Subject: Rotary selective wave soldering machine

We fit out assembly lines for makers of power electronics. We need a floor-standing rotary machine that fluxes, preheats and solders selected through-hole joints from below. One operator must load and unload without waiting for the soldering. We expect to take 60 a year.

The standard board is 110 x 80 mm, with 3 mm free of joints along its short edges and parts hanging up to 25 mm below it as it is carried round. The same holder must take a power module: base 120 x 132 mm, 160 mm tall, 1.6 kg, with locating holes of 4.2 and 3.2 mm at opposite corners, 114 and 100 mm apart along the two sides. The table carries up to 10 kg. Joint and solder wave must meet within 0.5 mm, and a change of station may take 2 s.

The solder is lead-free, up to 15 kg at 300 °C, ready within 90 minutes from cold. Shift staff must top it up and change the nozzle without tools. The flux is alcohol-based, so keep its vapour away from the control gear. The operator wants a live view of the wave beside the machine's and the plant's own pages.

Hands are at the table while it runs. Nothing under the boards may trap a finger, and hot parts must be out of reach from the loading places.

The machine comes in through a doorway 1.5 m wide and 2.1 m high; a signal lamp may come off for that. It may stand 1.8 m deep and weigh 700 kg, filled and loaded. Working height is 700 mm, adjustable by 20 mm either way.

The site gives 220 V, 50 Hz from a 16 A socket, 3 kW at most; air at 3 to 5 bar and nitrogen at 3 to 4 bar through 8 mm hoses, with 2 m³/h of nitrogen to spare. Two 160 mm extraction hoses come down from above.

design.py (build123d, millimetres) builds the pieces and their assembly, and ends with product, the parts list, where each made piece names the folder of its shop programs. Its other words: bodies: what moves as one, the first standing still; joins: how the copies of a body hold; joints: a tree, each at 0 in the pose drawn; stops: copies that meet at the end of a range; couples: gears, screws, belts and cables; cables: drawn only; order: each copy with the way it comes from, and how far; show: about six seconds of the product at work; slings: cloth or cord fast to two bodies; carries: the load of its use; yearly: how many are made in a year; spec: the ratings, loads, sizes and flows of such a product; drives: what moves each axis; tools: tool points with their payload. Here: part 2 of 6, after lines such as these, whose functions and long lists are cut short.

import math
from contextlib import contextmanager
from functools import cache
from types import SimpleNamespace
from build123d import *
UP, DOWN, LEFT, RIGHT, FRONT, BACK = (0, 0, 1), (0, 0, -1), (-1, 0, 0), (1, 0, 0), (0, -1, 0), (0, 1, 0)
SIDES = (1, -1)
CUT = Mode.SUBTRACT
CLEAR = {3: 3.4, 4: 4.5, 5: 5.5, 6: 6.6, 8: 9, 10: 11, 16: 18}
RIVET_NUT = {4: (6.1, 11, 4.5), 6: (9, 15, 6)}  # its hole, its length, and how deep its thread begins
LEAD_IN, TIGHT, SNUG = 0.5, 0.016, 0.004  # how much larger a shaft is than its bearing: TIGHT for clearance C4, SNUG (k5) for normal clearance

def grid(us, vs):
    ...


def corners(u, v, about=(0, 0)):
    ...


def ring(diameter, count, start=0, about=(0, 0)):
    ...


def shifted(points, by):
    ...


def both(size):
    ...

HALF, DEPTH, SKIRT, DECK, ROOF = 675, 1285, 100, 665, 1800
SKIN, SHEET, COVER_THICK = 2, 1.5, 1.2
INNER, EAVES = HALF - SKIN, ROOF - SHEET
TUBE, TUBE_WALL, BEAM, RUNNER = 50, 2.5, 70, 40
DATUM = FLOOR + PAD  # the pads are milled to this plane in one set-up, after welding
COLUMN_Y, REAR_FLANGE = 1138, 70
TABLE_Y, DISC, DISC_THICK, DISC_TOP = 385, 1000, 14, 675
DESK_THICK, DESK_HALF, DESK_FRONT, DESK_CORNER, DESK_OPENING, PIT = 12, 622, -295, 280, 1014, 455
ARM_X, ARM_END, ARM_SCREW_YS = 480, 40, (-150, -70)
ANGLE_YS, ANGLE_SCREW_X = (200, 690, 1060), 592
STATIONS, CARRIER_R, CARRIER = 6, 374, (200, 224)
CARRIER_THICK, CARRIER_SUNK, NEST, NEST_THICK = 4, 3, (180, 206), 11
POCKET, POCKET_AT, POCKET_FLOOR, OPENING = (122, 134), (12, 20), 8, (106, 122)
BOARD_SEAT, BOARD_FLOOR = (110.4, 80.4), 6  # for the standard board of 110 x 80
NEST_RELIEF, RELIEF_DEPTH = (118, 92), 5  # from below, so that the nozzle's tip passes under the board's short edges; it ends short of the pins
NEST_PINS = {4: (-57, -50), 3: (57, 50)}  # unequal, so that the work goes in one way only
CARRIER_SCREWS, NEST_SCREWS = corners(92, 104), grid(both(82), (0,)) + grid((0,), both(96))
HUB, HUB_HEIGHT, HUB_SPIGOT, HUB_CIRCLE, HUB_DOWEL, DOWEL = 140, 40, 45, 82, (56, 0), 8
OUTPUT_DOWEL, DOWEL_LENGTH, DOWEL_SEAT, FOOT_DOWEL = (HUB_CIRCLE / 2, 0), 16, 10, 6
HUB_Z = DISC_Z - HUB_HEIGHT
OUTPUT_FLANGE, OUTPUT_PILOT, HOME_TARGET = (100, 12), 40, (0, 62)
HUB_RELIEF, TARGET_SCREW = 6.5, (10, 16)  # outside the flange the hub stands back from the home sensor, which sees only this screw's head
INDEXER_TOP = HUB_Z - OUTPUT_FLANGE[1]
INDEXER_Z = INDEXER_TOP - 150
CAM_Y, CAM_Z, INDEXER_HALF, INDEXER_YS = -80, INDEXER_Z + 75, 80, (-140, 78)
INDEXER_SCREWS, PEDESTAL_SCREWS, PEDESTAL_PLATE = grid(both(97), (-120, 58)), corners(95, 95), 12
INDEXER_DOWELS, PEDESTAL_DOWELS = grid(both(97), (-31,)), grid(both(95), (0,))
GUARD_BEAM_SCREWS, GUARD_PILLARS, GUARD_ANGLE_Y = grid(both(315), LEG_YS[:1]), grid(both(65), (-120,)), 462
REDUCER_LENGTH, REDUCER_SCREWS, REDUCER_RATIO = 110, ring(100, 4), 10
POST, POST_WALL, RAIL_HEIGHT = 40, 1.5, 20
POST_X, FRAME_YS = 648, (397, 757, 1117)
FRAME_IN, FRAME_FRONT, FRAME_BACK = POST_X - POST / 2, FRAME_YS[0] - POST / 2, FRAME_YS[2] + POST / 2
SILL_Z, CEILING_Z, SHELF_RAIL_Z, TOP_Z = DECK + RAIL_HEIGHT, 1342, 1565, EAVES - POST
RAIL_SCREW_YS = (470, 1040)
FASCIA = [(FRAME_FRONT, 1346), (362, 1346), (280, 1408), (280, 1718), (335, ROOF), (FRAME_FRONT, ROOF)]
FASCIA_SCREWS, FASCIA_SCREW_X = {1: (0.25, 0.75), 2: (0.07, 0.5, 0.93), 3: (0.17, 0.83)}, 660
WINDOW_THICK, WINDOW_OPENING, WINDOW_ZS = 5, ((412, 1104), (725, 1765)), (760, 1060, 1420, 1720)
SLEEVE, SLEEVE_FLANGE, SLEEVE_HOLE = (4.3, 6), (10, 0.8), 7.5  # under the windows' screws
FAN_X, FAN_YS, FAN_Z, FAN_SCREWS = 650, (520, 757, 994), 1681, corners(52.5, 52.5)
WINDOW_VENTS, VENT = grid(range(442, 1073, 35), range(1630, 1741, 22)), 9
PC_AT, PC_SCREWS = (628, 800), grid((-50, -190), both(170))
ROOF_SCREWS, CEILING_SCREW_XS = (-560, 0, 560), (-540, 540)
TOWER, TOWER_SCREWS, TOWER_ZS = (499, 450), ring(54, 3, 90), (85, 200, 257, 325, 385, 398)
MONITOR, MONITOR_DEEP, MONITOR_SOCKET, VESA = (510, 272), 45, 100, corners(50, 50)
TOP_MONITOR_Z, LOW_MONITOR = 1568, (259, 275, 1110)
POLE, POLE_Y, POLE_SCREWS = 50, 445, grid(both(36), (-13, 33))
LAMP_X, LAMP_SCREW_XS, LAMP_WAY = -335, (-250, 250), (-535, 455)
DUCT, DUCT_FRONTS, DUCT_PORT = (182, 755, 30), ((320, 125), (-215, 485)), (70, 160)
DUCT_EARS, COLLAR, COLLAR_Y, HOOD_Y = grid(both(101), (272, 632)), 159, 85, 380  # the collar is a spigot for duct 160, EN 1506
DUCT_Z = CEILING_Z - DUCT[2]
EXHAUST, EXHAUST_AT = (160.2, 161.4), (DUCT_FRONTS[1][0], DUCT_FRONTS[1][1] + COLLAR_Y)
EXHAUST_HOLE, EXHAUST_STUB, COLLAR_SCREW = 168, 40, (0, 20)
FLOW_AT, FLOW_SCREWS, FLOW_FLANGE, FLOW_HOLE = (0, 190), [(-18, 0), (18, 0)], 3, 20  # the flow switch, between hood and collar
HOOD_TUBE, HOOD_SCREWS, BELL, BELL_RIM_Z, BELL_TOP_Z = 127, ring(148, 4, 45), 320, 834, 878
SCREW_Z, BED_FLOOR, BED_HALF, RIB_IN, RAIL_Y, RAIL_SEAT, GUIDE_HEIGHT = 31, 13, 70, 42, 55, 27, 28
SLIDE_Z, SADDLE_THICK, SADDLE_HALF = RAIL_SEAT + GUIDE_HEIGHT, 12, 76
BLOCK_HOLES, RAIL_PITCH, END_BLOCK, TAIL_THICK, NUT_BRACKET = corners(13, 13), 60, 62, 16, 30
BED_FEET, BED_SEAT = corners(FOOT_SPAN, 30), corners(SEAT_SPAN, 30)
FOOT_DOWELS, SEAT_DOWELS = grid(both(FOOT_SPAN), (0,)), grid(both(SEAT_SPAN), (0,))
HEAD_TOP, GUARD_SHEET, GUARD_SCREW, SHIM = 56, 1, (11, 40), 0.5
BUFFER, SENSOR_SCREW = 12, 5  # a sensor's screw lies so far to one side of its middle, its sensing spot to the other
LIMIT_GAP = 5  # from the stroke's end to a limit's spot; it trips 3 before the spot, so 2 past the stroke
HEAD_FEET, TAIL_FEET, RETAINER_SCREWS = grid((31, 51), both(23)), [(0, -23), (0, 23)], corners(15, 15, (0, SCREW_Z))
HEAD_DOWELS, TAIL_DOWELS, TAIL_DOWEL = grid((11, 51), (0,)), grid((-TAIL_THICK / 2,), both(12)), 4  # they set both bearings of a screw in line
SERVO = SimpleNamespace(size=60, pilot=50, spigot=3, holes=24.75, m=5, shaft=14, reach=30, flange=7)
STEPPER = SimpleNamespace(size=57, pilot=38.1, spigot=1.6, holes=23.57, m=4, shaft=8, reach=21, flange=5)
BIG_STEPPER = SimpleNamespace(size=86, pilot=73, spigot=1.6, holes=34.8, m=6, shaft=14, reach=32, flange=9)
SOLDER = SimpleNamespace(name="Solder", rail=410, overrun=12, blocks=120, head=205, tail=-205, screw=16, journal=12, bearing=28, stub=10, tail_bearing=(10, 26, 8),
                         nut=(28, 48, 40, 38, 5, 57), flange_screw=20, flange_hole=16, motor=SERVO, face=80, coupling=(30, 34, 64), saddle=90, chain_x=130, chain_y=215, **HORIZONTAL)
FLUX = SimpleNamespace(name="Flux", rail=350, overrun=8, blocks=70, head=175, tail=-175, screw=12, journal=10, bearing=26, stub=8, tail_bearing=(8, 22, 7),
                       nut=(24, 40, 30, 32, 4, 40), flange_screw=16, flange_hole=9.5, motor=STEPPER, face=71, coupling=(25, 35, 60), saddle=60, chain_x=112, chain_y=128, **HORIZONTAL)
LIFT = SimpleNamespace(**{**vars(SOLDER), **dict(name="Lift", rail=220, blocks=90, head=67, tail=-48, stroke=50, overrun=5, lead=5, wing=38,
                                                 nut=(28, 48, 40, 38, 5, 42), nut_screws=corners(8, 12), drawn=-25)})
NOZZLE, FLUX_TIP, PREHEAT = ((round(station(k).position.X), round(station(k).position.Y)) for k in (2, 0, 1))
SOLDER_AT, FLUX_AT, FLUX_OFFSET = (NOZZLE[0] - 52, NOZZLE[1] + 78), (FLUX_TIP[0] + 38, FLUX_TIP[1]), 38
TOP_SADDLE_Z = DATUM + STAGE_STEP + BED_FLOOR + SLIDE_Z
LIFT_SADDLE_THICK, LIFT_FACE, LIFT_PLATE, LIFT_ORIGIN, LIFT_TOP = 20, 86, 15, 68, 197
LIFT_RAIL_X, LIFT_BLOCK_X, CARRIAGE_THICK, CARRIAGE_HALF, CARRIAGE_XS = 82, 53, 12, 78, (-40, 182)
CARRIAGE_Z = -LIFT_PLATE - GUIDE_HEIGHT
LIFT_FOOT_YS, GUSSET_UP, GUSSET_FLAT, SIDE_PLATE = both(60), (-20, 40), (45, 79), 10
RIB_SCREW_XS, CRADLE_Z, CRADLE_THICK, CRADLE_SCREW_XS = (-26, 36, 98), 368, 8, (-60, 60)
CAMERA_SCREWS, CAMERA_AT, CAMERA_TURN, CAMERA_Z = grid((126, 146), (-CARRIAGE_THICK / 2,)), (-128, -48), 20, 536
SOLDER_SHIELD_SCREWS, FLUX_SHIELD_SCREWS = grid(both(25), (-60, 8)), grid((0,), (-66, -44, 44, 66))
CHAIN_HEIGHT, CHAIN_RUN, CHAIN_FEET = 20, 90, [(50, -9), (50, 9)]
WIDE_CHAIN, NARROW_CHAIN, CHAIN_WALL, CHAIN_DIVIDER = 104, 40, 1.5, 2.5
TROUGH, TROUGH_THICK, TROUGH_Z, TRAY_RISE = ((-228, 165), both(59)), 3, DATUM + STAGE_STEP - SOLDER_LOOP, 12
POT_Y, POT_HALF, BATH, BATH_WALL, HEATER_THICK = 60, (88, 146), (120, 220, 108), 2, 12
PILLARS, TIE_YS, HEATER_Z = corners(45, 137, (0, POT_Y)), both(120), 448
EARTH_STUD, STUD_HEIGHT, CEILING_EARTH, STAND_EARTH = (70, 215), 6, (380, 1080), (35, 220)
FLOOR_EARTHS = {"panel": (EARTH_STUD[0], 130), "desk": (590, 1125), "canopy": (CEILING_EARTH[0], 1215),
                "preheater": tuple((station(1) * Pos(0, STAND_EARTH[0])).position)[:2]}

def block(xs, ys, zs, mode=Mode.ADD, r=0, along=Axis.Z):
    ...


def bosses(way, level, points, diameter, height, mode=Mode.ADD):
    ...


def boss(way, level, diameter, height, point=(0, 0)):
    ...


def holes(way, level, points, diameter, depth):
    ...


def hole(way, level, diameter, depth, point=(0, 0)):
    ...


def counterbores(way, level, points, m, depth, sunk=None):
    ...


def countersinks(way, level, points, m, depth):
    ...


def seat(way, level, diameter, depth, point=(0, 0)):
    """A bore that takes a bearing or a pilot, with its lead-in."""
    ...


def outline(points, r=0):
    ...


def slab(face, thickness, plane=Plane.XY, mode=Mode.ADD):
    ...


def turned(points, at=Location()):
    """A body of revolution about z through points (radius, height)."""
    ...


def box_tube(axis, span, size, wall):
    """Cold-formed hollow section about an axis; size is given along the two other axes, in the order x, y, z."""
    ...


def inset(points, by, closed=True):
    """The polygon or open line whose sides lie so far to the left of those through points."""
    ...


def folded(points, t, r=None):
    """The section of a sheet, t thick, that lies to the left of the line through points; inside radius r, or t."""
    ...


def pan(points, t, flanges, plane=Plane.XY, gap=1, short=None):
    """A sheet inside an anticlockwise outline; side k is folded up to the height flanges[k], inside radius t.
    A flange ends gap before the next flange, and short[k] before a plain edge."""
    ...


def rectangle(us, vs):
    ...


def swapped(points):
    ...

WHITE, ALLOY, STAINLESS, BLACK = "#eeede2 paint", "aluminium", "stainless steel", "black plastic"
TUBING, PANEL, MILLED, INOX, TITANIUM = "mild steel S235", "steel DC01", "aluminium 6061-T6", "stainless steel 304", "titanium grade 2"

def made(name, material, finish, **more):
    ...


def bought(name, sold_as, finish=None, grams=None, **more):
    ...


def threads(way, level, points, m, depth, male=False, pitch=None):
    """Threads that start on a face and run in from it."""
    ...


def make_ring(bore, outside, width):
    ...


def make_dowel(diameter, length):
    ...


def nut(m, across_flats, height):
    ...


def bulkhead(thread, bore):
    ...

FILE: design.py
@bought("Gas inlet", "bulkhead push-in fitting M14 x 1 for hose 8", "nickel", 25, threads=threads(UP, 0, [(0, 0)], 14, 14, male=True, pitch=1))
def make_gas_inlet():
    return bulkhead(14, 8.4)


@bought("Inlet nut", "ISO4035 M14x1")
def make_inlet_nut():
    return nut(14, 21, 7)


# ======================================================================== Desk and turntable
DESK_SCREWS = grid(both(ARM_X), ARM_SCREW_YS), grid(both(ANGLE_SCREW_X), ANGLE_YS)


@made("Desk", "aluminium 5052-H32", "#f1ece8 paint")
def make_desk():
    with BuildPart() as desk:
        with BuildSketch() as top:
            add(outline(rectangle(both(DESK_HALF), (DESK_FRONT, COLUMN_Y - 2))))
            fillet(top.vertices().group_by(Axis.Y)[0], DESK_CORNER)
            with Locations((0, TABLE_Y)):
                Circle(DESK_OPENING / 2, mode=CUT)
            add(outline(rectangle(both(PIT), (TABLE_Y, COLUMN_Y))), mode=CUT)
        extrude(amount=DESK_THICK)
        holes(DOWN, 0, DESK_SCREWS[0] + DESK_SCREWS[1], 6, 9.5)
        hole(DOWN, 0, 4, 9.5, FLOOR_EARTHS["desk"])
    return desk.part


@made("Disc", MILLED, ALLOY)
def make_disc():
    with BuildPart() as disc:
        with BuildSketch():
            Circle(DISC / 2)
            with PolarLocations(CARRIER_R, STATIONS):
                RectangleRounded(NEST[0] + 1, NEST[1] + 1, 10, mode=CUT)  # room for the laminate to grow
        extrude(amount=DISC_THICK)
        with BuildSketch(Plane.XY.offset(DISC_THICK)):
            with PolarLocations(CARRIER_R, STATIONS):
                RectangleRounded(CARRIER[0] + 1, CARRIER[1] + 1, 5)
        extrude(amount=-CARRIER_SUNK, mode=CUT)
        for k in range(STATIONS):
            turn = Rot(0, 0, 360 * k / STATIONS) * Pos(CARRIER_R, 0)
            holes(DOWN, 0, [tuple((turn * Pos(*p)).position)[:2] for p in CARRIER_SCREWS], 4, DISC_THICK)
        hole(DOWN, 0, HUB_SPIGOT, DISC_THICK)
        hole(DOWN, 0, DOWEL, DISC_THICK, HUB_DOWEL)
        counterbores(UP, DISC_THICK, ring(HUB_CIRCLE, 6), 6, DISC_THICK)
    return disc.part


def finger_notch():
    x, y = POCKET_AT[0] + POCKET[0] / 2, POCKET_AT[1] - POCKET[1] / 2
    return outline(rectangle((x - 34, x), (y - 20, y + 14)), 6)


def pocket(size=POCKET):
    return Pos(*POCKET_AT) * outline(rectangle(both(size[0] / 2), both(size[1] / 2)), 6)


@made("Carrier plate", "phenolic laminate", "#6c6a76 plastic")  # a heat-proof pallet laminate
def make_carrier_plate():
    with BuildPart() as plate:
        block(both(CARRIER[0] / 2), both(CARRIER[1] / 2), (0, CARRIER_THICK), r=5)
        slab(pocket(), CARRIER_THICK, mode=CUT)
        slab(finger_notch(), CARRIER_THICK, mode=CUT)
        countersinks(UP, CARRIER_THICK, CARRIER_SCREWS + NEST_SCREWS, 4, CARRIER_THICK)
    return plate.part


PIN_GRIP, PIN_LENGTH = 0.05, 12


@made("Carrier nest", "phenolic laminate", "#b9d2b4 plastic")
def make_carrier_nest():
    with BuildPart() as nest:
        block(both(NEST[0] / 2), both(NEST[1] / 2), (0, NEST_THICK), r=10)
        slab(pocket(OPENING), NEST_THICK, mode=CUT)
        slab(pocket(NEST_RELIEF), RELIEF_DEPTH, mode=CUT)
        slab(pocket(), NEST_THICK, Plane.XY.offset(POCKET_FLOOR), CUT)
        slab(finger_notch(), NEST_THICK, mode=CUT)
        with BuildSketch(Plane.XY.offset(BOARD_FLOOR)):  # the board lies on its two short edges; the long ones are free for the fingers
            with Locations(POCKET_AT):
                Rectangle(*BOARD_SEAT)
            with Locations(corners(BOARD_SEAT[0] / 2, BOARD_SEAT[1] / 2 - 2.5, POCKET_AT)):
                Circle(2.5)  # room for its corners
        extrude(amount=NEST_THICK, mode=CUT)
        for diameter, at in NEST_PINS.items():
            holes(DOWN, 0, shifted([at], POCKET_AT), diameter - PIN_GRIP, NEST_THICK)
        holes(DOWN, 0, NEST_SCREWS, 4, NEST_THICK)
    return nest.part


@bought("Workpiece", "customer's sample: stacked power module with two coolant stubs", "#b4b2ae paint", 1600, prop=True)
def make_workpiece():
    with BuildPart() as work:
        block(both(POCKET[0] / 2 - 1), both(POCKET[1] / 2 - 1), (0, 22), r=7)
        for diameter, at in NEST_PINS.items():
            seat(DOWN, 0, diameter + 0.2, 6, at)
        block(both(40), both(58), (22, 128), r=5)
        for z in (40, 62, 84, 106):
            block(both(44), both(63), (z, z + 9), r=5)
            bosses(BACK, -70, grid(both(30), (z + 4.5,)), 9, 140)
        for y in both(34):
            turned([(6, 128), (11, 128), (11, 154), (12.5, 155), (12.5, 160), (6, 160)], Pos(0, y))
    return work.part


@made("Hub", "steel C45", "brass")
def make_hub():
    r, top, c = HUB / 2, HUB_HEIGHT + DISC_THICK - 1, LEAD_IN
    spigot, foot = HUB_SPIGOT / 2 - 0.015, OUTPUT_FLANGE[0] / 2
    with BuildPart() as hub:
        turned([(OUTPUT_PILOT / 2 + c, 0), (foot - c, 0), (foot, c), (foot, HUB_RELIEF), (r - c, HUB_RELIEF), (r, HUB_RELIEF + c),
                (r, HUB_HEIGHT - c), (r - c, HUB_HEIGHT), (spigot, HUB_HEIGHT), (spigot, top - c), (spigot - c, top),
                (14, top), (14, 6), (OUTPUT_PILOT / 2, 6), (OUTPUT_PILOT / 2, c)])
        counterbores(UP, HUB_HEIGHT, ring(HUB_CIRCLE, 6, 30), 8, HUB_HEIGHT, sunk=12)
        holes(UP, HUB_HEIGHT, ring(HUB_CIRCLE, 6), 6, 20)
        hole(UP, HUB_HEIGHT, DOWEL, 12, HUB_DOWEL)
        hole(DOWN, 0, DOWEL, DOWEL_SEAT, OUTPUT_DOWEL)
        hole(DOWN, HUB_RELIEF, TARGET_SCREW[0], TARGET_SCREW[1] + 6, HOME_TARGET)
    return hub.part


@bought("Disc dowel", f"ISO2338 {DOWEL}x24")
def make_disc_dowel():
    return make_dowel(DOWEL, 24)


# ======================================================================== Table drive
PEDESTAL_TUBE, PEDESTAL_WALL, PEDESTAL_BORE = 150, 4, 60


@made("Pedestal foot", TUBING, "grey paint")
def make_pedestal_foot(stock=0):
    """Its sole is faced after welding; stock is what that takes off."""
    with BuildPart() as foot:
        block(both(112), both(112), (-stock, PEDESTAL_PLATE), r=12)
        for points, diameter in ((PEDESTAL_SCREWS, CLEAR[8]), (PEDESTAL_DOWELS, FOOT_DOWEL), ([(0, 0)], PEDESTAL_BORE)):
            holes(UP, PEDESTAL_PLATE, points, diameter, PEDESTAL_PLATE + stock)
    return foot.part


@made("Pedestal column", TUBING, "grey paint")
def make_pedestal_column():
    with BuildPart() as column:
        box_tube("Z", (0, INDEXER_Z - DATUM - 2 * PEDESTAL_PLATE), (PEDESTAL_TUBE, PEDESTAL_TUBE), PEDESTAL_WALL)
    return column.part


@made("Pedestal head", TUBING, "grey paint")
def make_pedestal_head(stock=0):
    """Its top is faced parallel to the foot's sole."""
    with BuildPart() as head:
        block(both(112), (INDEXER_YS[0], 88), (0, PEDESTAL_PLATE + stock), r=12)
        for points, diameter in ((INDEXER_SCREWS, 10), (INDEXER_DOWELS, DOWEL), ([(0, 0)], PEDESTAL_BORE)):
            holes(DOWN, 0, points, diameter, PEDESTAL_PLATE + stock)
    return head.part


INDEXER = "roller cam indexer gearbox 80DF, 6 stops, oil filled, with camshaft switch 24 V"
CAM_AT = (CAM_Y, CAM_Z)
HOME_SENSOR, BRUSH_SCREW = (HOME_TARGET[0] + 2 * SENSOR_SCREW, HOME_TARGET[1]), (0, -OUTPUT_FLANGE[0] / 2 - 22)


@bought("Indexer housing", INDEXER, "#4d6a86 paint", 24000,
        threads=threads(LEFT, -INDEXER_HALF, shifted(REDUCER_SCREWS, CAM_AT), 6, 16) + threads(UP, INDEXER_TOP, [HOME_SENSOR, BRUSH_SCREW], 3, 10)
        + threads(UP, INDEXER_TOP, GUARD_PILLARS, 4, 10))
def make_indexer_housing():
    with BuildPart() as housing:
        block(both(INDEXER_HALF), INDEXER_YS, (INDEXER_Z, INDEXER_TOP), r=4)
        block(both(110), INDEXER_YS, (INDEXER_Z, INDEXER_Z + 15), r=8)
        boss(RIGHT, INDEXER_HALF, 76, 8, CAM_AT)
        block((INDEXER_HALF, INDEXER_HALF + 34), (CAM_Y - 14, CAM_Y + 30), (CAM_Z - 22, CAM_Z + 22), r=4, along=Axis.X)  # camshaft switch
        boss(BACK, INDEXER_YS[1], 22, 5, (0, CAM_Z))  # oil sight glass
        holes(UP, INDEXER_Z + 15, INDEXER_SCREWS, CLEAR[10], 15)
        hole(UP, INDEXER_TOP, 92.2, 120)
        hole(LEFT, -INDEXER_HALF, 25.2, 2 * INDEXER_HALF, CAM_AT)
        hole(LEFT, -35, 67.2, 70, CAM_AT)
        hole(LEFT, -INDEXER_HALF, 60, 4, CAM_AT)
        holes(LEFT, -INDEXER_HALF, shifted(REDUCER_SCREWS, CAM_AT), 6, 18)
        holes(UP, INDEXER_TOP, [HOME_SENSOR, BRUSH_SCREW], 3, 12)
        holes(UP, INDEXER_TOP, GUARD_PILLARS, 4, 12)
        holes(UP, INDEXER_Z + 15, INDEXER_DOWELS, DOWEL, 15)
    return housing.part


@bought("Earthing brush", "sprung bronze earthing brush 5 x 4 in its holder", "brass", 14)
def make_earthing_brush():
    """It rubs on the output flange, so that the disc and the boards are earthed past the bearings."""
    with BuildPart() as brush:
        block(both(6), (-6, 16), (0, 6.5), r=1)
        block(both(2.5), (16, -BRUSH_SCREW[1] - OUTPUT_FLANGE[0] / 2), (1.5, 5.5))
        counterbores(UP, 6.5, [(0, 0)], 3, 6.5)
    return brush.part


@bought("Indexer output", INDEXER, "steel", 5000, threads=threads(UP, HUB_Z, ring(HUB_CIRCLE, 6, 30), 8, 18))
def make_indexer_output():
    pilot, flange = OUTPUT_PILOT / 2 - 0.015, OUTPUT_FLANGE[0] / 2
    with BuildPart() as output:
        turned([(14, INDEXER_TOP - 119.9), (46, INDEXER_TOP - 119.9), (46, INDEXER_TOP + 0.1), (flange, INDEXER_TOP + 0.1), (flange, HUB_Z), (pilot, HUB_Z),
                (pilot, HUB_Z + 4.5), (pilot - LEAD_IN, HUB_Z + 5), (14, HUB_Z + 5)])
        holes(UP, HUB_Z, ring(HUB_CIRCLE, 6, 30), 8, 20)
        hole(UP, HUB_Z, DOWEL, DOWEL_LENGTH / 2, OUTPUT_DOWEL)
    return output.part


@bought("Indexer camshaft", INDEXER, "steel", 2400)
def make_indexer_camshaft():
    with BuildPart() as shaft:
        boss(RIGHT, -INDEXER_HALF, 25, 2 * INDEXER_HALF - 0.1, CAM_AT)
        boss(RIGHT, -34.9, 67, 69.8, CAM_AT)
        boss(LEFT, -INDEXER_HALF, 20, 35, CAM_AT)
        block((-INDEXER_HALF - 35, -INDEXER_HALF - 6), (CAM_Y - 3, CAM_Y + 3), (CAM_Z, CAM_Z + 12.5))  # key
    return shaft.part


REDUCER = "planetary reducer 90, 10:1, hollow keyed output and input"
REDUCER_MOTOR_SCREWS = corners(BIG_STEPPER.holes, BIG_STEPPER.holes)


@bought("Reducer housing", REDUCER, "black paint", 2600, threads=threads(UP, REDUCER_LENGTH, REDUCER_MOTOR_SCREWS, 6, 14))
def make_reducer_housing():
    with BuildPart() as housing:
        boss(DOWN, 0, 59.97, 3)
        boss(UP, 0, 116, 8)
        boss(UP, 8, 84, REDUCER_LENGTH - 8)
        block(both(43), both(43), (REDUCER_LENGTH - 16, REDUCER_LENGTH))
        hole(UP, REDUCER_LENGTH, 40.2, REDUCER_LENGTH + 3)
        hole(UP, REDUCER_LENGTH - 42, 70.2, 52)
        hole(UP, REDUCER_LENGTH, BIG_STEPPER.pilot, 3)
        holes(UP, 8, REDUCER_SCREWS, CLEAR[6], 8)
        holes(UP, REDUCER_LENGTH, REDUCER_MOTOR_SCREWS, 6, 16)
    return housing.part


@bought("Reducer output", REDUCER, "steel", 800)
def make_reducer_output():
    with BuildPart() as output:
        boss(UP, 0, 40, 20)
        boss(UP, 16.1, 70, 30)
        hole(DOWN, 0, 20, 36)
        block((-12.8, 0), both(3), (0, 36), CUT)  # keyway
    return output.part


@bought("Reducer input", REDUCER, "steel", 400)
def make_reducer_input():
    with BuildPart() as sun:
        boss(UP, 46.2, 70, 21.7)
        boss(UP, 60, 40, REDUCER_LENGTH - 65)
        hole(UP, REDUCER_LENGTH - 5, BIG_STEPPER.shaft, 30)
        block(both(2.5), (0, 9.3), (REDUCER_LENGTH - 35, REDUCER_LENGTH), CUT)  # keyway
    return sun.part


# ======================================================================== Motors. The shaft points to -z from the flange at z = 0.
def stator(kind, length):
    half = kind.size / 2
    with BuildPart() as case:
        block(both(half), both(half), (0, length), r=4)
        for x, y in corners(half, half):  # the corners are relieved for the screws
            block((x, math.copysign(kind.holes - 1.1 * kind.m, x)), (y, math.copysign(kind.holes - 1.1 * kind.m, y)), (kind.flange, length), CUT)
        boss(DOWN, 0, kind.pilot - 0.03, kind.spigot)
        block((half, half + 10), both(11), (length - 34, length - 10))  # keyed socket
        holes(DOWN, 0, corners(kind.holes, kind.holes), CLEAR[kind.m], kind.flange)
        hole(DOWN, -kind.spigot, kind.shaft + 0.1, length - 4)
        hole(DOWN, 12, half + 0.2, length - 36)
    return case.part


def rotor(kind, length):
    with BuildPart() as shaft:
        boss(UP, -kind.reach, kind.shaft, kind.reach + length - 12)
        boss(UP, 12.1, kind.size / 2, length - 36.2)
        if kind is BIG_STEPPER:
            block(both(2.5), (0, 9), (2 - kind.reach, -6))  # key
        else:
            block(both(kind.shaft), (kind.shaft / 2 - 0.5, kind.shaft), (-kind.reach, -8), CUT)  # flat for the set screw
    return shaft.part


MOTORS = {"Table motor": ("stepper motor 86, 4.5 N m, 48 V 4.2 A, with spring-applied 24 V brake of 2 N m", BIG_STEPPER, 115, 3000),
          "Flux motor": ("stepper motor 57, 1.2 N m, 48 V 2.8 A", STEPPER, 76, 1000),
          "Solder motor": ("AC servo motor 60, 220 V 400 W, 1.27 N m, with encoder", SERVO, 99, 1250),
          "Lift motor": ("AC servo motor 60, 220 V 400 W, 1.27 N m, with encoder and 24 V brake", SERVO, 130, 1700),
          "Pump motor": ("AC servo motor 60, 220 V 200 W, 0.64 N m, with encoder", SERVO, 80, 850)}
for motor, (sold_as, _, _, grams) in MOTORS.items():
    bought(f"{motor} stator", sold_as, "black paint", round(0.75 * grams))
    bought(f"{motor} rotor", sold_as, "steel", round(0.25 * grams))


@cache
def make_stator(motor):
    return stator(*MOTORS[motor][1:3])


@cache
def make_rotor(motor):
    return rotor(*MOTORS[motor][1:3])


# ======================================================================== Upper frame, welded
def sill_rail(side):
    with BuildPart() as rail:
        box_tube("Y", (SKIN, COLUMN_Y - 1), (TUBE, RAIL_HEIGHT), POST_WALL)
        counterbores(UP, RAIL_HEIGHT / 2, grid((-side * SKIN,), RAIL_SCREW_YS), 6, RAIL_HEIGHT, sunk=POST_WALL)  # the heads bear on the lower wall
    return rail.part


@made("Right sill rail", TUBING, WHITE)
def make_right_sill_rail():
    return sill_rail(1)


@made("Left sill rail", TUBING, WHITE)
def make_left_sill_rail():
    return sill_rail(-1)


@made("Sill cap", PANEL, WHITE)
def make_sill_cap():
    with BuildPart() as cap:
        block(both(TUBE / 2), (0, SKIN), both(RAIL_HEIGHT / 2), r=2 * POST_WALL, along=Axis.Y)
    return cap.part


@made("Post", TUBING, WHITE)
def make_post():
    with BuildPart() as post:
        box_tube("Z", (SILL_Z, TOP_Z), (POST, POST), POST_WALL)
        holes(RIGHT, POST / 2, grid((0,), WINDOW_ZS), RIVET_NUT[4][0], POST_WALL)
    return post.part


@made("Jamb", TUBING, WHITE)
def make_jamb():
    with BuildPart() as jamb:
        box_tube("Z", (SILL_Z, CEILING_Z), (POST / 2, POST), POST_WALL)
    return jamb.part


@made("Top rail", TUBING, WHITE)
def make_top_rail():
    with BuildPart() as rail:
        box_tube("Y", (FRAME_FRONT, FRAME_BACK), (POST, POST), POST_WALL)
    return rail.part


@made("Side rail", TUBING, WHITE)
def make_side_rail():
    with BuildPart() as rail:
        box_tube("Y", (FRAME_FRONT + POST, FRAME_BACK - POST), (POST, POST), POST_WALL)
    return rail.part


@made("Roof joist", TUBING, WHITE)
def make_roof_joist():
    with BuildPart() as joist:
        box_tube("X", both(FRAME_IN), (POST, POST), POST_WALL)
        holes(UP, POST / 2, grid(ROOF_SCREWS, (0,)), RIVET_NUT[4][0], POST_WALL)
    return joist.part


DUCT_EAR_XS = sorted({x + u for x, _ in DUCT_FRONTS for u, _ in DUCT_EARS})
LAMP_SCREWS = grid([LAMP_X + x for x in LAMP_SCREW_XS], FRAME_YS[:1])


@made("Ceiling joist", TUBING, WHITE)
def make_ceiling_joist():
    with BuildPart() as joist:
        box_tube("X", both(FRAME_IN), (POST, POST), POST_WALL)
        holes(UP, POST / 2, grid(CEILING_SCREW_XS, (0,)), RIVET_NUT[4][0], POST_WALL)
        holes(DOWN, -POST / 2, grid(DUCT_EAR_XS + [x for x, _ in LAMP_SCREWS], (0,)), RIVET_NUT[4][0], POST_WALL)
    return joist.part


@made("Fan plate", PANEL, WHITE)
def make_fan_plate():
    ys, zs = (FRAME_FRONT + POST, FRAME_BACK - POST), (SHELF_RAIL_Z + POST, TOP_Z)
    with BuildPart() as plate:
        block((0, SKIN), ys, zs)
        holes(LEFT, 0, grid(FAN_YS, (FAN_Z,)), 112, SKIN)
        holes(LEFT, 0, [p for y in FAN_YS for p in shifted(FAN_SCREWS, (y, FAN_Z))], CLEAR[4], SKIN)
    return plate.part


def cheek():
    """The right-hand end of the fascia, with a flange under each of its faces and one on the post."""
    edge = [tuple(p)[:2] for p in inset(FASCIA, [-SHEET] * 5, closed=False)][::-1]
    with BuildPart() as plate:
        pan([(-y, z) for y, z in edge[::-1]], SKIN, [0, 24, 24, 24, 0, 36], Plane((HALF, 0, 0), x_dir=FRONT, z_dir=LEFT), gap=9, short={1: 6, 3: 6, 5: 60})
        for at in fascia_screws():
            add(Pos(FASCIA_SCREW_X, 0, 0) * at * Pos(0, 0, -6) * Solid.make_cylinder(RIVET_NUT[4][0] / 2, 6), mode=CUT)
    return plate.part


def fascia_screws():
    """Places on the fascia's outer faces, at x = 0."""
    places = []
    for k, shares in FASCIA_SCREWS.items():
        a, b = Vector(0, *FASCIA[k]), Vector(0, *FASCIA[k + 1])
        places += [Location(Plane(a + (b - a) * share, x_dir=RIGHT, z_dir=Vector(RIGHT).cross(b - a))) for share in shares]
    return places


@made("Right cheek", PANEL, WHITE)
def make_right_cheek():
    return cheek()


@made("Left cheek", PANEL, WHITE)
def make_left_cheek():
    with BuildPart() as plate:
        add(cheek().mirror(Plane.YZ))
    return plate.part


@made("Fascia", PANEL, WHITE)
def make_fascia():
    with BuildPart() as fascia:
        slab(folded(FASCIA[::-1], SHEET), 2 * HALF, Plane.YZ.offset(-HALF))
        add([Pos(x, 0, 0) * at * Pos(0, 0, -3) * Solid.make_cylinder(CLEAR[4] / 2, 4) for at in fascia_screws() for x in both(FASCIA_SCREW_X)], mode=CUT)
        holes(FRONT, FASCIA[2][0], shifted(VESA, (0, TOP_MONITOR_Z)), CLEAR[4], SHEET)
        hole(FRONT, FASCIA[2][0], 36, SHEET, (MONITOR_SOCKET, TOP_MONITOR_Z))  # for the monitor's leads
    return fascia.part


ROOF_SCREW_POINTS = grid(ROOF_SCREWS, (FRAME_YS[0], FRAME_YS[2], DEPTH - SKIN - POST / 2))


@made("Roof", PANEL, WHITE)
def make_roof():
    with BuildPart() as roof:
        block(both(HALF - WINDOW_THICK - 0.5), (FRAME_FRONT + 0.5, DEPTH - SKIN - 0.5), (0, SHEET))
        holes(DOWN, 0, grid(ROOF_SCREWS, FRAME_YS[::2]), CLEAR[4], SHEET)
        with BuildSketch():  # the back rail belongs to the other weldment
            with Locations(ROOF_SCREW_POINTS[2::3]):
                SlotCenterToCenter(8, CLEAR[4], rotation=90)
        extrude(amount=SHEET, mode=CUT)
        holes(DOWN, 0, shifted(TOWER_SCREWS, TOWER), CLEAR[4], SHEET)
        hole(DOWN, 0, 14, SHEET, TOWER)
        hole(DOWN, 0, EXHAUST_HOLE, SHEET, EXHAUST_AT)
    return roof.part


CEILING_SCREWS = grid(CEILING_SCREW_XS, (FRAME_YS[0], FRAME_YS[2]))


@made("Ceiling", PANEL, WHITE)
def make_ceiling():
    with BuildPart() as ceiling:
        block(both(FRAME_IN - 1), (FRAME_FRONT + 2, FRAME_BACK), (0, SHEET))
        holes(DOWN, 0, CEILING_SCREWS + shifted(PC_SCREWS, PC_AT) + [CEILING_EARTH], CLEAR[4], SHEET)
        hole(DOWN, 0, EXHAUST_HOLE, SHEET, EXHAUST_AT)
        holes(DOWN, 0, [(0, POLE_Y), LAMP_WAY], 36, SHEET)  # for the monitors' and the lamp's leads
    return ceiling.part


WINDOW_SCREWS = grid((FRAME_YS[0], FRAME_YS[2]), WINDOW_ZS)


@made("Window frame", PANEL, WHITE)
def make_window_frame():
    with BuildPart() as frame:
        block(both(SKIN / 2), (FRAME_FRONT, FRAME_BACK), (SILL_Z + 1, EAVES))
        block(both(SKIN), *WINDOW_OPENING, CUT, 25, Axis.X)
        holes(LEFT, -SKIN / 2, WINDOW_SCREWS, CLEAR[4], SKIN)
    return frame.part


@made("Window", "acrylic", "clear #0a6cc0")
def make_window():
    with BuildPart() as pane:
        block(both(WINDOW_THICK / 2), (FRAME_FRONT, FRAME_BACK), (SILL_Z + 1, ROOF))
        holes(LEFT, -WINDOW_THICK / 2, WINDOW_SCREWS, SLEEVE_HOLE, WINDOW_THICK)  # wide, so that the pane can grow
        holes(LEFT, -WINDOW_THICK / 2, WINDOW_VENTS, VENT, WINDOW_THICK)  # the fans' air comes in on the left and leaves on the right
    return pane.part


@bought("Window sleeve", "stainless flanged spacer sleeve 4.3 x 6 x 5, flange 10", STAINLESS, material=INOX)
def make_window_sleeve():
    """The screw tightens through it on the steel frame, so that the acrylic carries no preload."""
    with BuildPart() as sleeve:
        boss(UP, 0, *SLEEVE_FLANGE)
        boss(DOWN, 0, SLEEVE[1], WINDOW_THICK)
        hole(UP, SLEEVE_FLANGE[1], SLEEVE[0], SLEEVE_FLANGE[1] + WINDOW_THICK)
    return sleeve.part


# ======================================================================== Fume hoods. A duct's origin is the middle of its front end, underneath.
@made("Duct tray", PANEL, WHITE)
def make_duct_tray():
    with BuildPart() as tray:
        pan(rectangle(both(DUCT[0] / 2), (0, DUCT[1])), SKIN, [DUCT[2] - SKIN] * 4)
        hole(DOWN, 0, HOOD_TUBE - 5, SKIN, (0, HOOD_Y))
        holes(DOWN, 0, shifted(HOOD_SCREWS, (0, HOOD_Y)), RIVET_NUT[4][0], SKIN)
        hole(DOWN, 0, FLOW_HOLE, SKIN, FLOW_AT)
        holes(DOWN, 0, shifted(FLOW_SCREWS, FLOW_AT), RIVET_NUT[4][0], SKIN)
    return tray.part


@made("Duct lid", PANEL, WHITE)
def make_duct_lid():
    with BuildPart() as lid:
        block(both(DUCT[0] / 2), (0, DUCT[1]), (0, SKIN))
        for x, y in DUCT_EARS:
            block((x - 10 - 6 * (x > 0), x + 10 + 6 * (x < 0)), (y - 14, y + 14), (0, SKIN), r=4)
        holes(DOWN, 0, DUCT_EARS, CLEAR[4], SKIN)
        hole(DOWN, 0, COLLAR - 12, SKIN, (0, COLLAR_Y))
        hole(DOWN, 0, RIVET_NUT[4][0], SKIN, DUCT_PORT)  # where the draught is measured
    return lid.part


@bought("Port knob", "knurled knob 30, stud M4 x 10", BLACK, 12, threads=threads(UP, 0, [(0, 0)], 4, 10, male=True))
def make_port_knob():
    with BuildPart() as knob:
        turned([(0, -10), (2, -10), (2, 0), (7, 0), (7, 5), (15, 6), (15, 13), (13.5, 14), (0, 14)])
    return knob.part


@bought("Flow switch", "air flow switch with sprung vane and sealed contact, 24 V 1 A", BLACK, 60)
def make_flow_switch():
    """It hangs under a duct, with its vane in the draught."""
    with BuildPart() as switch:
        block(both(24), both(12), (-FLOW_FLANGE, 0), r=4)
        block(both(12), both(10), (-40, -FLOW_FLANGE), r=3)
        block(both(8), both(0.5), (-1, 20))
        holes(UP, 0, FLOW_SCREWS, CLEAR[4], FLOW_FLANGE)
    return switch.part


@made("Duct collar", TUBING, WHITE)
def make_duct_collar():
    with BuildPart() as collar:
        add(make_ring(COLLAR - 4, COLLAR, 48))
        hole(LEFT, -COLLAR / 2, 4, 4, COLLAR_SCREW)
    return collar.part


@bought("Exhaust pipe", "galvanised spiral duct 160, cut to length", "zinc steel", 1000, material="steel")
def make_exhaust_pipe():
    """It leads the rear hood's fumes up through the canopy. The plant's hoses go onto its stub and onto the front collar."""
    with BuildPart() as pipe:
        add(make_ring(*EXHAUST, ROOF + EXHAUST_STUB - CEILING_Z))
        hole(LEFT, -EXHAUST[1] / 2, CLEAR[4], 4, COLLAR_SCREW)
    return pipe.part


@made("Hood flange", INOX, "chrome")
def make_hood_flange():
    with BuildPart() as flange:
        add(make_ring(HOOD_TUBE - 5, 164, 3))
        holes(DOWN, 0, HOOD_SCREWS, CLEAR[4], 3)
    return flange.part


@made("Hood tube", INOX, "chrome")
def make_hood_tube():
    return make_ring(HOOD_TUBE - 3, HOOD_TUBE, DUCT_Z - 3 - BELL_TOP_Z)


NECK_RECESS = (135, 5)  # it covers the TIG weld between bell and tube


@made("Hood neck", INOX, "chrome")
def make_hood_neck():
    bore = HOOD_TUBE / 2 + 0.15
    with BuildPart() as neck:
        turned([(bore, 0), (72, 0), (73, 1), (73, 8), (75, 10), (75, 13), (76, 14), (76, 35.5), (80, 39.5), (80, 43), (79, 44), (bore, 44)])
        hole(DOWN, 0, *NECK_RECESS)
    return neck.part


BELL_WALL, BELL_FLAT, BELL_MOUTH = 1, 76, 120


def bell_profile(offset=0):
    """Centre, radius and end angle of the bell's dome; offset 0 is its outside."""
    run, drop = BELL / 2 - BELL_FLAT, BELL_TOP_Z - BELL_RIM_Z
    radius = (run ** 2 + drop ** 2) / (2 * drop)
    return (BELL_FLAT, radius), radius - offset, math.degrees(math.asin(run / radius))


@made("Hood bell", INOX, "chrome")
def make_hood_bell():
    """Spun open side up; it hangs the other way."""
    with BuildPart() as bell:
        with BuildSketch(Plane.XZ):
            with BuildLine():
                arcs = [CenterArc(centre, radius, -90, angle) for centre, radius, angle in (bell_profile(), bell_profile(BELL_WALL))]
                Line(arcs[0] @ 1, arcs[1] @ 1)
                Polyline(arcs[0] @ 0, (BELL_MOUTH / 2, 0), (BELL_MOUTH / 2, BELL_WALL), arcs[1] @ 0)
            make_face()
        revolve(axis=Axis.Z)
    return bell.part


# ======================================================================== Monitors, PC, fans and lamps
MONITOR_SOLD = "21.5 inch monitor 230 V 20 W, VESA 100"
SCREEN = (both(MONITOR[0] / 2 - 12), (-MONITOR_DEEP + 2, -MONITOR_DEEP + 4), (17 - MONITOR[1] / 2, MONITOR[1] / 2 - 11))

@bought("Monitor", MONITOR_SOLD, BLACK, 2300, threads=threads(BACK, 0, VESA, 4, 9))
def make_monitor():
    with BuildPart() as case:
        block(both(MONITOR[0] / 2), (-MONITOR_DEEP, -MONITOR_DEEP + 18), both(MONITOR[1] / 2), r=4, along=Axis.Y)
        with BuildSketch(Plane.XZ.offset(MONITOR_DEEP - 18)):
            RectangleRounded(MONITOR[0] - 40, MONITOR[1] - 30, 20)
        with BuildSketch(Plane.XZ):
            RectangleRounded(300, 170, 20)
        loft()
        block(SCREEN[0], (-MONITOR_DEEP, SCREEN[1][1]), SCREEN[2], CUT)
        holes(BACK, 0, VESA, 4, 10)
        boss(FRONT, -MONITOR_DEEP, 7, 0.8, (MONITOR[0] / 2 - 22, 8 - MONITOR[1] / 2))  # power button
    return case.part


@bought("Monitor screen", MONITOR_SOLD, "#e9e6f2 plastic", 600)
def make_monitor_screen():
    with BuildPart() as screen:
        block(*SCREEN)
    return screen.part


POLE_PLATE, POLE_FLANGE, ARM_THICK = 8, 5, 6
ARM_WEB_Y, POLE_TOP = POLE_Y - POLE / 2, CEILING_Z - POLE_PLATE - POLE_FLANGE


@made("Pole plate", TUBING, WHITE)
def make_pole_plate():
    with BuildPart() as plate:
        block(both(52), (FRAME_FRONT + 2 - POLE_Y, 45), (0, POLE_PLATE), r=5)
        holes(DOWN, 0, POLE_SCREWS, 6, POLE_PLATE)
        hole(DOWN, 0, 36, POLE_PLATE)
    return plate.part


@made("Pole flange", INOX, STAINLESS)
def make_pole_flange():
    with BuildPart() as flange:
        block(both(46), (-34, 45), (0, POLE_FLANGE), r=8)
        holes(DOWN, 0, POLE_SCREWS, CLEAR[6], POLE_FLANGE)
        hole(DOWN, 0, 36, POLE_FLANGE)
    return flange.part


@made("Monitor pole", INOX, "chrome")
def make_monitor_pole():
    return make_ring(POLE - 4, POLE, POLE_TOP - LOW_MONITOR[2] + 65)


@made("Monitor arm", INOX, STAINLESS)
def make_monitor_arm():
    x, y, _ = LOW_MONITOR
    half = [(55, ARM_WEB_Y - ARM_THICK), (x - 85, y), (x + 65, y)]
    with BuildPart() as arm:
        slab(folded([(-u, v) for u, v in half[::-1]] + half, ARM_THICK), 124, Plane.XY.offset(-62))
        holes(FRONT, y, shifted(VESA, (x, 0)) + shifted(VESA, (-x, 0)), CLEAR[4], ARM_THICK)
    return arm.part


@bought("Industrial PC", "industrial PC, 19 inch 4U, 230 V 150 W", "#2a2c30 paint", 12000, threads=threads(DOWN, 0, PC_SCREWS, 4, 9))
def make_industrial_pc():
    with BuildPart() as pc:
        block((-450, -3), both(215), (0, 177))
        block((-3, 0), both(241), (0, 177))
        block((0, 8), (-205, 60), (12, 165), r=5, along=Axis.X)  # drive door with its lock
        boss(RIGHT, 8, 18, 4, (0, 50))
        for z in range(24, 160, 12):
            block((-2, 0), (80, 200), (z, z + 5), CUT)
        for y in both(228):
            block((0, 34), (y - 5, y + 5), (20, 157), r=4, along=Axis.X)
            block((0, 24), (y - 5, y + 5), (30, 147), CUT)
        holes(DOWN, 0, PC_SCREWS, 4, 10)
    return pc.part


@bought("Fan", "fan 120 x 25, 24 V 3 W", BLACK, 160, threads=threads(UP, 0, FAN_SCREWS, 4, 12))
def make_fan():
    with BuildPart() as fan:
        block(both(60), both(60), (-25, 0), r=6)
        hole(UP, 0, 114, 25)
        boss(DOWN, -2, 42, 23)
        for k in range(7):
            add(Rot(0, 0, 360 * k / 7) * Pos(37, 0, -11) * Rot(30, 0, 0) * Solid.make_box(36, 26, 1.5, Plane((-20, -13, 0))))
        block(both(58), both(3), (-25, -22))
        holes(UP, 0, FAN_SCREWS, 4, 25)
    return fan.part


@bought("Fan guard", "wire finger guard 120", "chrome", 40)
def make_fan_guard():
    with BuildPart() as guard:
        for diameter in range(24, 116, 15):
            add(make_ring(diameter - 3.6, diameter, 1.8))
        for turn in (45, 135):
            add(Rot(0, 0, turn) * Solid.make_box(148, 2, 1.8, Plane((-74, -1, 0))))
        bosses(UP, 0, FAN_SCREWS, 9, 1.8)
        holes(DOWN, 0, FAN_SCREWS, CLEAR[4], 1.8)
    return guard.part


@bought("Work light", "LED bar light 24 V 8 W, 530 long", "white plastic", 200)
def make_work_light():
    with BuildPart() as lamp:
        block(both(265), both(14), (-3, 0))
        block(both(240), both(14), (-9, 0), r=2.5, along=Axis.X)
        holes(UP, 0, grid(LAMP_SCREW_XS, (0,)), CLEAR[4], 3)
    return lamp.part


TOWER_SOLD = "signal tower 52, three lamps and buzzer, 24 V 5 W"


@bought("Tower base", TOWER_SOLD, "#e6e2dc plastic", 300)
def make_tower_base():
    pole, top = TOWER_ZS[:2]
    with BuildPart() as base:
        turned([(6, 0), (34, 0), (34, 4), (14, 4), (12, 14), (9, 14), (9, pole), (24, pole), (26, pole + 2), (26, top), (0, top), (0, pole + 20), (6, pole + 20)])
        holes(UP, 4, TOWER_SCREWS, CLEAR[4], 4)
        for z in range(top - 42, top - 12, 6):  # buzzer slots
            for xs in ((-8, 4), (7, 19)):
                block(xs, (-26, -16), (z, z + 3), CUT)
    return base.part


@bought("Nut M4", "ISO4032 M4")
def make_nut_m4():
    return nut(4, 7, 3.2)


@cache
def make_tower_tier(k):
    with BuildPart() as tier:
        boss(UP, TOWER_ZS[k], 52, TOWER_ZS[k + 1] - TOWER_ZS[k])
        chamfer(tier.edges().filter_by(GeomType.CIRCLE), 1)
    return tier.part


TOWER_TIERS = {"Tower green lamp": "#178a35 plastic", "Tower amber lamp": "#ffd83a plastic", "Tower red lamp": "#ee2630 plastic", "Tower cap": "#e6e2dc plastic"}
for tier_name, colour in TOWER_TIERS.items():
    bought(tier_name, TOWER_SOLD, colour, 50)


# ======================================================================== Linear axes
AXES = {"Solder": SOLDER, "Flux": FLUX, "Lift": LIFT}
ON_SCREW = (0, SCREW_Z)


def rail_holes(a):
    count = a.rail // RAIL_PITCH + 1
    return [RAIL_PITCH * (k - (count - 1) / 2) for k in range(count)]


def block_screws(a, middle=0):
    return [p for centre in corners(a.blocks / 2, RAIL_Y, (middle, 0)) for p in shifted(BLOCK_HOLES, centre)]


def head_feet(a):
    return shifted(HEAD_FEET, (a.head, 0))


def tail_feet(a):
    return shifted(TAIL_FEET, (a.tail - TAIL_THICK / 2, 0))


def end_dowels(a):
    """The dowels under the motor block and under the tail block, by their diameter."""
    return {DOWEL: shifted(HEAD_DOWELS, (a.head, 0)), TAIL_DOWEL: shifted(TAIL_DOWELS, (a.tail, 0))}


def buffers(a):
    return grid(both(a.stroke / 2 + a.overrun + NUT_BRACKET / 2 + BUFFER / 2), (a.wing,))


def sensor_xs(a):
    """Lower limit, home and upper limit. The limits face the middle; the rest of the overrun is the way to brake in."""
    limit = a.stroke / 2 + LIMIT_GAP + NUT_BRACKET / 2 + SENSOR_SCREW
    return -limit, 31 - limit, limit


def sensor_places(a):
    return [Pos(x, -a.wing) * Rot(0, 0, turn) for x, turn in zip(sensor_xs(a), (180, 0, 0))]


def sensor_screws(a):
    return [tuple((at * Pos(SENSOR_SCREW, 0)).position)[:2] for at in sensor_places(a)]


def chain_holes(a):
    return corners(a.chain_x, 16)


def nut_holes(a):
    return ring(a.nut[3], 4, 45, ON_SCREW)


def motor_holes(a):
    return corners(a.motor.holes, a.motor.holes, ON_SCREW)


def axis_holes(a, depth):
    """What every bed is tapped and reamed for: end blocks, buffers and sensors."""
    holes(UP, 0, head_feet(a) + tail_feet(a), 5, depth)
    for diameter, points in end_dowels(a).items():
        holes(UP, 0, points, diameter, depth)
    holes(UP, 0, buffers(a), 6, depth)
    holes(UP, 0, sensor_screws(a), 3, depth)


BED_DRAFT, SHOULDER = 2, 3


def bed_span(a):
    return a.tail - TAIL_THICK - 6, a.head + a.face


def bed(a):
    """Sand cast with drafted sides; sole, channel and rail seats are milled."""
    x0, x1 = bed_span(a)
    top = RAIL_SEAT + SHOULDER
    with BuildPart() as part:
        with BuildSketch(Plane.XY.offset(-BED_FLOOR)):
            with Locations(((x0 + x1) / 2, 0)):
                RectangleRounded(x1 - x0, 2 * BED_HALF, 8)
        extrude(amount=BED_FLOOR + top, taper=BED_DRAFT)
        block((x0, x1), both(RIB_IN), (0, top), CUT)
        for xs in ((x0, -a.rail / 2), (a.rail / 2, x1)):
            block(xs, both(BED_HALF), (0, top), CUT)
        block((x0, x1), (-BED_HALF, RAIL_Y + 7.5), (RAIL_SEAT, top), CUT)  # leaves the datum rail's shoulder
        counterbores(DOWN, -BED_FLOOR, grid(rail_holes(a), both(RAIL_Y)), 5, BED_FLOOR + RAIL_SEAT, sunk=6)
        counterbores(UP, 0, BED_FEET + BED_SEAT, 6, BED_FLOOR)
        counterbores(UP, 0, chain_holes(a), 4, BED_FLOOR)
        holes(UP, 0, FOOT_DOWELS + SEAT_DOWELS, DOWEL, BED_FLOOR)
        axis_holes(a, BED_FLOOR)
    return part.part


@made("Solder bed", "aluminium A356", ALLOY)
def make_solder_bed():
    return bed(SOLDER)


@made("Flux bed", "aluminium A356", ALLOY)
def make_flux_bed():
    return bed(FLUX)


def motor_block(a):
    """Bearing housing and motor flange in one piece. They are bored from opposite ends; the coupling takes up what is left between them."""
    with BuildPart() as part:
        block((0, a.face), both(END_BLOCK / 2), (0, END_BLOCK))
        block((22, a.face - 10), both(END_BLOCK), (10, END_BLOCK), CUT)
        block((0, 22), both(END_BLOCK), (HEAD_TOP, END_BLOCK), CUT)
        seat(LEFT, 0, a.bearing, 16 + SHIM, ON_SCREW)
        hole(LEFT, 0, a.bearing - 4, 22, ON_SCREW)
        holes(LEFT, 0, RETAINER_SCREWS, 4, 12)
        seat(RIGHT, a.face, a.motor.pilot, 4, ON_SCREW)
        hole(RIGHT, a.face, 33, 10, ON_SCREW)
        holes(RIGHT, a.face, motor_holes(a)[1::2], a.motor.m, 10)
        holes(RIGHT, a.face, motor_holes(a)[::2], a.motor.m, 14)
        holes(DOWN, 0, HEAD_FEET, CLEAR[5], 10)
        for at in HEAD_DOWELS:
            seat(DOWN, 0, DOWEL, DOWEL_SEAT, at)
        for way in (FRONT, BACK):
            hole(way, way[1] * END_BLOCK / 2, 3, 8, GUARD_SCREW)
    return part.part


@made("Servo block", MILLED, ALLOY)
def make_servo_block():
    return motor_block(SOLDER)


@made("Stepper block", MILLED, ALLOY)
def make_stepper_block():
    return motor_block(FLUX)


@made("Coupling guard", INOX, STAINLESS)
def make_coupling_guard():
    y, top = END_BLOCK / 2 + GUARD_SHEET, HEAD_TOP + 2 * GUARD_SHEET
    with BuildPart() as guard:
        slab(folded([(y, 8), (y, top), (-y, top), (-y, 8)], GUARD_SHEET), FLUX.face - 13, Plane.YZ.offset(2))
        for way in (FRONT, BACK):
            hole(way, way[1] * y, CLEAR[3], GUARD_SHEET, GUARD_SCREW)
    return guard.part


TAIL_HEIGHT = 48


def tail_block(a):
    outside = a.tail_bearing[1]
    with BuildPart() as part:
        block((-TAIL_THICK, 0), both(END_BLOCK / 2), (0, TAIL_HEIGHT))
        seat(RIGHT, 0, outside, 13, ON_SCREW)  # the bearing floats
        hole(RIGHT, 0, outside - 4, TAIL_THICK, ON_SCREW)
        counterbores(UP, TAIL_HEIGHT, shifted(TAIL_FEET, (-TAIL_THICK / 2, 0)), 5, TAIL_HEIGHT)
        for at in TAIL_DOWELS:
            seat(DOWN, 0, TAIL_DOWEL, DOWEL_SEAT, at)
    return part.part


@made("Solder tail block", MILLED, ALLOY)
def make_solder_tail_block():
    return tail_block(SOLDER)


@made("Flux tail block", MILLED, ALLOY)
def make_flux_tail_block():
    return tail_block(FLUX)


RETAINER_THICK = 4


@made("Retainer", TUBING, "zinc steel")
def make_retainer():
    with BuildPart() as part:
        block((-RETAINER_THICK, 0), both(21.5), (SCREW_Z - 21.5, SCREW_Z + 21.5), r=4, along=Axis.X)
        hole(RIGHT, 0, 21, RETAINER_THICK, ON_SCREW)
        holes(RIGHT, 0, RETAINER_SCREWS, CLEAR[4], RETAINER_THICK)
    return part.part


def nut_bracket(a):
    """It passes over the sensors and meets the buffers. The lift's has a neck that reaches through its plate."""
    wing, half = a.wing + 5, NUT_BRACKET / 2
    side = [(20, CARRIAGE_Z), (20, 8), (wing, 8), (wing, SLIDE_Z)] if a is LIFT else [(wing, 8), (wing, SLIDE_Z)]
    with BuildPart() as part:
        face = outline(side + [(-y, z) for y, z in side[::-1]])
        if a is LIFT:
            face = face.fillet_2d(6, [v for v in face.vertices() if (abs(v.X), v.Y) == (20, 8)])
        slab(face, NUT_BRACKET, Plane.YZ.offset(-half))
        seat(RIGHT, half, a.nut[0] + 0.1, NUT_BRACKET, ON_SCREW)
        holes(RIGHT, half, nut_holes(a), a.nut[4], a.flange_hole)
        holes(*((DOWN, CARRIAGE_Z) if a is LIFT else (UP, SLIDE_Z)), a.nut_screws, 5, 16)
    return part.part


@made("Solder nut bracket", MILLED, ALLOY)
def make_solder_nut_bracket():
    return nut_bracket(SOLDER)


@made("Flux nut bracket", MILLED, ALLOY)
def make_flux_nut_bracket():
    return nut_bracket(FLUX)


@made("Lift nut bracket", MILLED, ALLOY)
def make_lift_nut_bracket():
    return nut_bracket(LIFT)


def saddle(a, m, tapped, thickness=SADDLE_THICK, back=SADDLE_HALF, dowels=()):
    with BuildPart() as part:
        block(both(a.saddle), (-SADDLE_HALF, back), (0, thickness))
        counterbores(UP, thickness, block_screws(a), 4, thickness, sunk=thickness - 7.5)
        counterbores(UP, thickness, a.nut_screws, 5, thickness, sunk=thickness - 6.5)
        holes(UP, thickness, tapped, m, thickness)
        for at in dowels:
            hole(UP, thickness, DOWEL, thickness, at)
    return part.part


@made("Solder saddle", MILLED, ALLOY)
def make_solder_saddle():
    return saddle(SOLDER, 6, swapped(BED_SEAT), dowels=swapped(SEAT_DOWELS))


@made("Flux saddle", MILLED, ALLOY)
def make_flux_saddle():
    return saddle(FLUX, 6, swapped(BED_SEAT), dowels=swapped(SEAT_DOWELS))


@made("Valve saddle", MILLED, ALLOY)
def make_valve_saddle():
    return saddle(FLUX, 4, FLUX_SHIELD_SCREWS)


@made("Lift saddle", MILLED, ALLOY)
def make_lift_saddle():
    middle = LIFT_SADDLE_THICK / 2
    with BuildPart() as part:
        add(saddle(SOLDER, 4, SOLDER_SHIELD_SCREWS, LIFT_SADDLE_THICK, LIFT_FACE))
        holes(BACK, LIFT_FACE, grid(LIFT_FOOT_YS, (middle,)), 6, 16)
        for way in (LEFT, RIGHT):
            holes(way, way[0] * SOLDER.saddle, grid(GUSSET_FLAT, (middle,)), 5, 13)
    return part.part


LIFT_FEET = grid((LIFT_SADDLE_THICK / 2 - LIFT_ORIGIN,), LIFT_FOOT_YS)
LIFT_RAIL_SCREWS = grid([LIFT_RAIL_X + x for x in rail_holes(LIFT)], both(RAIL_Y))


@made("Lift plate", MILLED, ALLOY)
def make_lift_plate():
    with BuildPart() as plate:
        block((-LIFT_ORIGIN, LIFT_TOP), both(SOLDER.saddle), (-LIFT_PLATE, 0))
        block(both(LIFT.stroke / 2 + LIFT.overrun + NUT_BRACKET / 2 + 2), both(26), (-LIFT_PLATE, 0), CUT, 6)
        holes(UP, 0, LIFT_RAIL_SCREWS, CLEAR[5], LIFT_PLATE)
        counterbores(UP, 0, LIFT_FEET, 6, LIFT_PLATE)
        axis_holes(LIFT, LIFT_PLATE)
        for way in (FRONT, BACK):
            holes(way, way[1] * SOLDER.saddle, grid(GUSSET_UP, (-LIFT_PLATE / 2,)), 5, 14)
    return plate.part


GUSSET_SCREWS = grid(GUSSET_FLAT, (LIFT_SADDLE_THICK / 2,)) + grid((LIFT_FACE + LIFT_PLATE / 2,), [LIFT_ORIGIN + z for z in GUSSET_UP])


@made("Gusset", MILLED, ALLOY)
def make_gusset():
    back = LIFT_FACE + LIFT_PLATE
    with BuildPart() as gusset:
        slab(outline([(GUSSET_FLAT[0] - 10, 0), (back + 3, 0), (back + 3, 150), (LIFT_FACE - 6, 150), (GUSSET_FLAT[0] - 10, 22)], 3), SIDE_PLATE, Plane.YZ)
        holes(LEFT, 0, GUSSET_SCREWS, CLEAR[5], SIDE_PLATE)
    return gusset.part


@made("Lift carriage", MILLED, ALLOY)
def make_lift_carriage():
    with BuildPart() as carriage:
        block(CARRIAGE_XS, both(CARRIAGE_HALF), (-CARRIAGE_THICK, 0))
        counterbores(DOWN, -CARRIAGE_THICK, block_screws(LIFT, LIFT_BLOCK_X), 4, CARRIAGE_THICK)
        counterbores(DOWN, -CARRIAGE_THICK, shifted(LIFT.nut_screws, (LIFT.drawn, 0)), 5, CARRIAGE_THICK)
        holes(FRONT, -CARRIAGE_HALF, CAMERA_SCREWS, 4, 13)
        for way in (FRONT, BACK):
            holes(way, way[1] * CARRIAGE_HALF, grid(RIB_SCREW_XS, (-CARRIAGE_THICK / 2,)), 5, 14)
    return carriage.part


LIFT_Z = TOP_SADDLE_Z + LIFT_ORIGIN
CARRIAGE_X = SOLDER_AT[0] - LIFT_FACE + GUIDE_HEIGHT - NOZZLE[0]  # its back, from the nozzle
RIB_SCREWS = grid((CARRIAGE_X + CARRIAGE_THICK / 2,), [LIFT_Z + z for z in RIB_SCREW_XS])
RIB_YS = [SOLDER_AT[1] - NOZZLE[1] + side * (CARRIAGE_HALF + SIDE_PLATE / 2) for side in SIDES]
CRADLE_SCREWS = grid(CRADLE_SCREW_XS, RIB_YS)


def rib(side):
    foot, shelf, top = LIFT_Z + CARRIAGE_XS[0], CRADLE_Z - CRADLE_THICK, RIB_SCREWS[-1][1] + 14
    with BuildPart() as part:
        face = outline([(CARRIAGE_X - 4, foot), (74, foot), (74, shelf), (CARRIAGE_X + 19, shelf), (CARRIAGE_X + 19, top), (CARRIAGE_X - 4, top)], 5)
        slab(face, SIDE_PLATE, Plane.XZ.offset(-SIDE_PLATE / 2))
        countersinks((0, side, 0), side * SIDE_PLATE / 2, RIB_SCREWS, 5, SIDE_PLATE)
        holes(UP, shelf, grid(CRADLE_SCREW_XS, (0,)), 5, 16)
    return part.part


@made("Rear rib", MILLED, ALLOY)
def make_rear_rib():
    return rib(1)


@made("Front rib", MILLED, ALLOY)
def make_front_rib():
    return rib(-1)


CRADLE_SPAN = both(80), (POT_Y - POT_HALF[1] - 2, POT_Y + POT_HALF[1] + 2)


@made("Cradle", MILLED, ALLOY)
def make_cradle():
    with BuildPart() as cradle:
        block(*CRADLE_SPAN, (-CRADLE_THICK, 0), r=8)
        block(both(45), (POT_Y - 50, POT_Y + 85), (-CRADLE_THICK, 0), CUT, 12)
        countersinks(UP, 0, CRADLE_SCREWS, 5, CRADLE_THICK)
        holes(UP, 0, PILLARS, 6, CRADLE_THICK)
    return cradle.part


CHAIN_SCREWS = [(-16, 0), (16, 0)]
TRAY_THICK, CHAIN_ARM_THICK = 4, 3
ARM_TURN = SOLDER.chain_y - WIDE_CHAIN / 2 - 5  # where the chain arm rises, between pot and chain


@made("Chain tray", TUBING, "zinc steel")
def make_chain_tray():
    arm, inner, outer = FLUX.chain_x, NARROW_CHAIN / 2 - FLUX.chain_y, -NARROW_CHAIN / 2 - FLUX.chain_y
    with BuildPart() as tray:
        slab(outline([(-62, outer), (150, outer), (150, inner), (arm + 25, inner), (arm + 25, 28), (arm - 25, 28), (arm - 25, inner), (-62, inner)], 5), TRAY_THICK)
        holes(DOWN, 0, chain_holes(FLUX)[2:] + [(-x, y - FLUX.chain_y) for x, y in CHAIN_FEET], 4, TRAY_THICK)
    return tray.part


@made("Solder chain tray", TUBING, "zinc steel")
def make_solder_chain_tray():
    """Its arm is cranked up, clear of the X motor."""
    back, inner, outer = -SOLDER.chain_x - 35, WIDE_CHAIN / 2 - SOLDER.chain_y, -WIDE_CHAIN / 2 - SOLDER.chain_y
    with BuildPart() as tray:
        slab(folded([(28, 0), (-80, 0), (-80 - 2 * TRAY_RISE, TRAY_RISE), (inner, TRAY_RISE)], TRAY_THICK), 70, Plane.YZ.offset(back))
        block((back, 62), (outer, inner), (TRAY_RISE - TRAY_THICK, TRAY_RISE))
        holes(UP, 0, chain_holes(SOLDER)[:2], 4, TRAY_THICK)
        holes(UP, TRAY_RISE, shifted(CHAIN_FEET, (0, -SOLDER.chain_y)), 4, TRAY_THICK)
    return tray.part
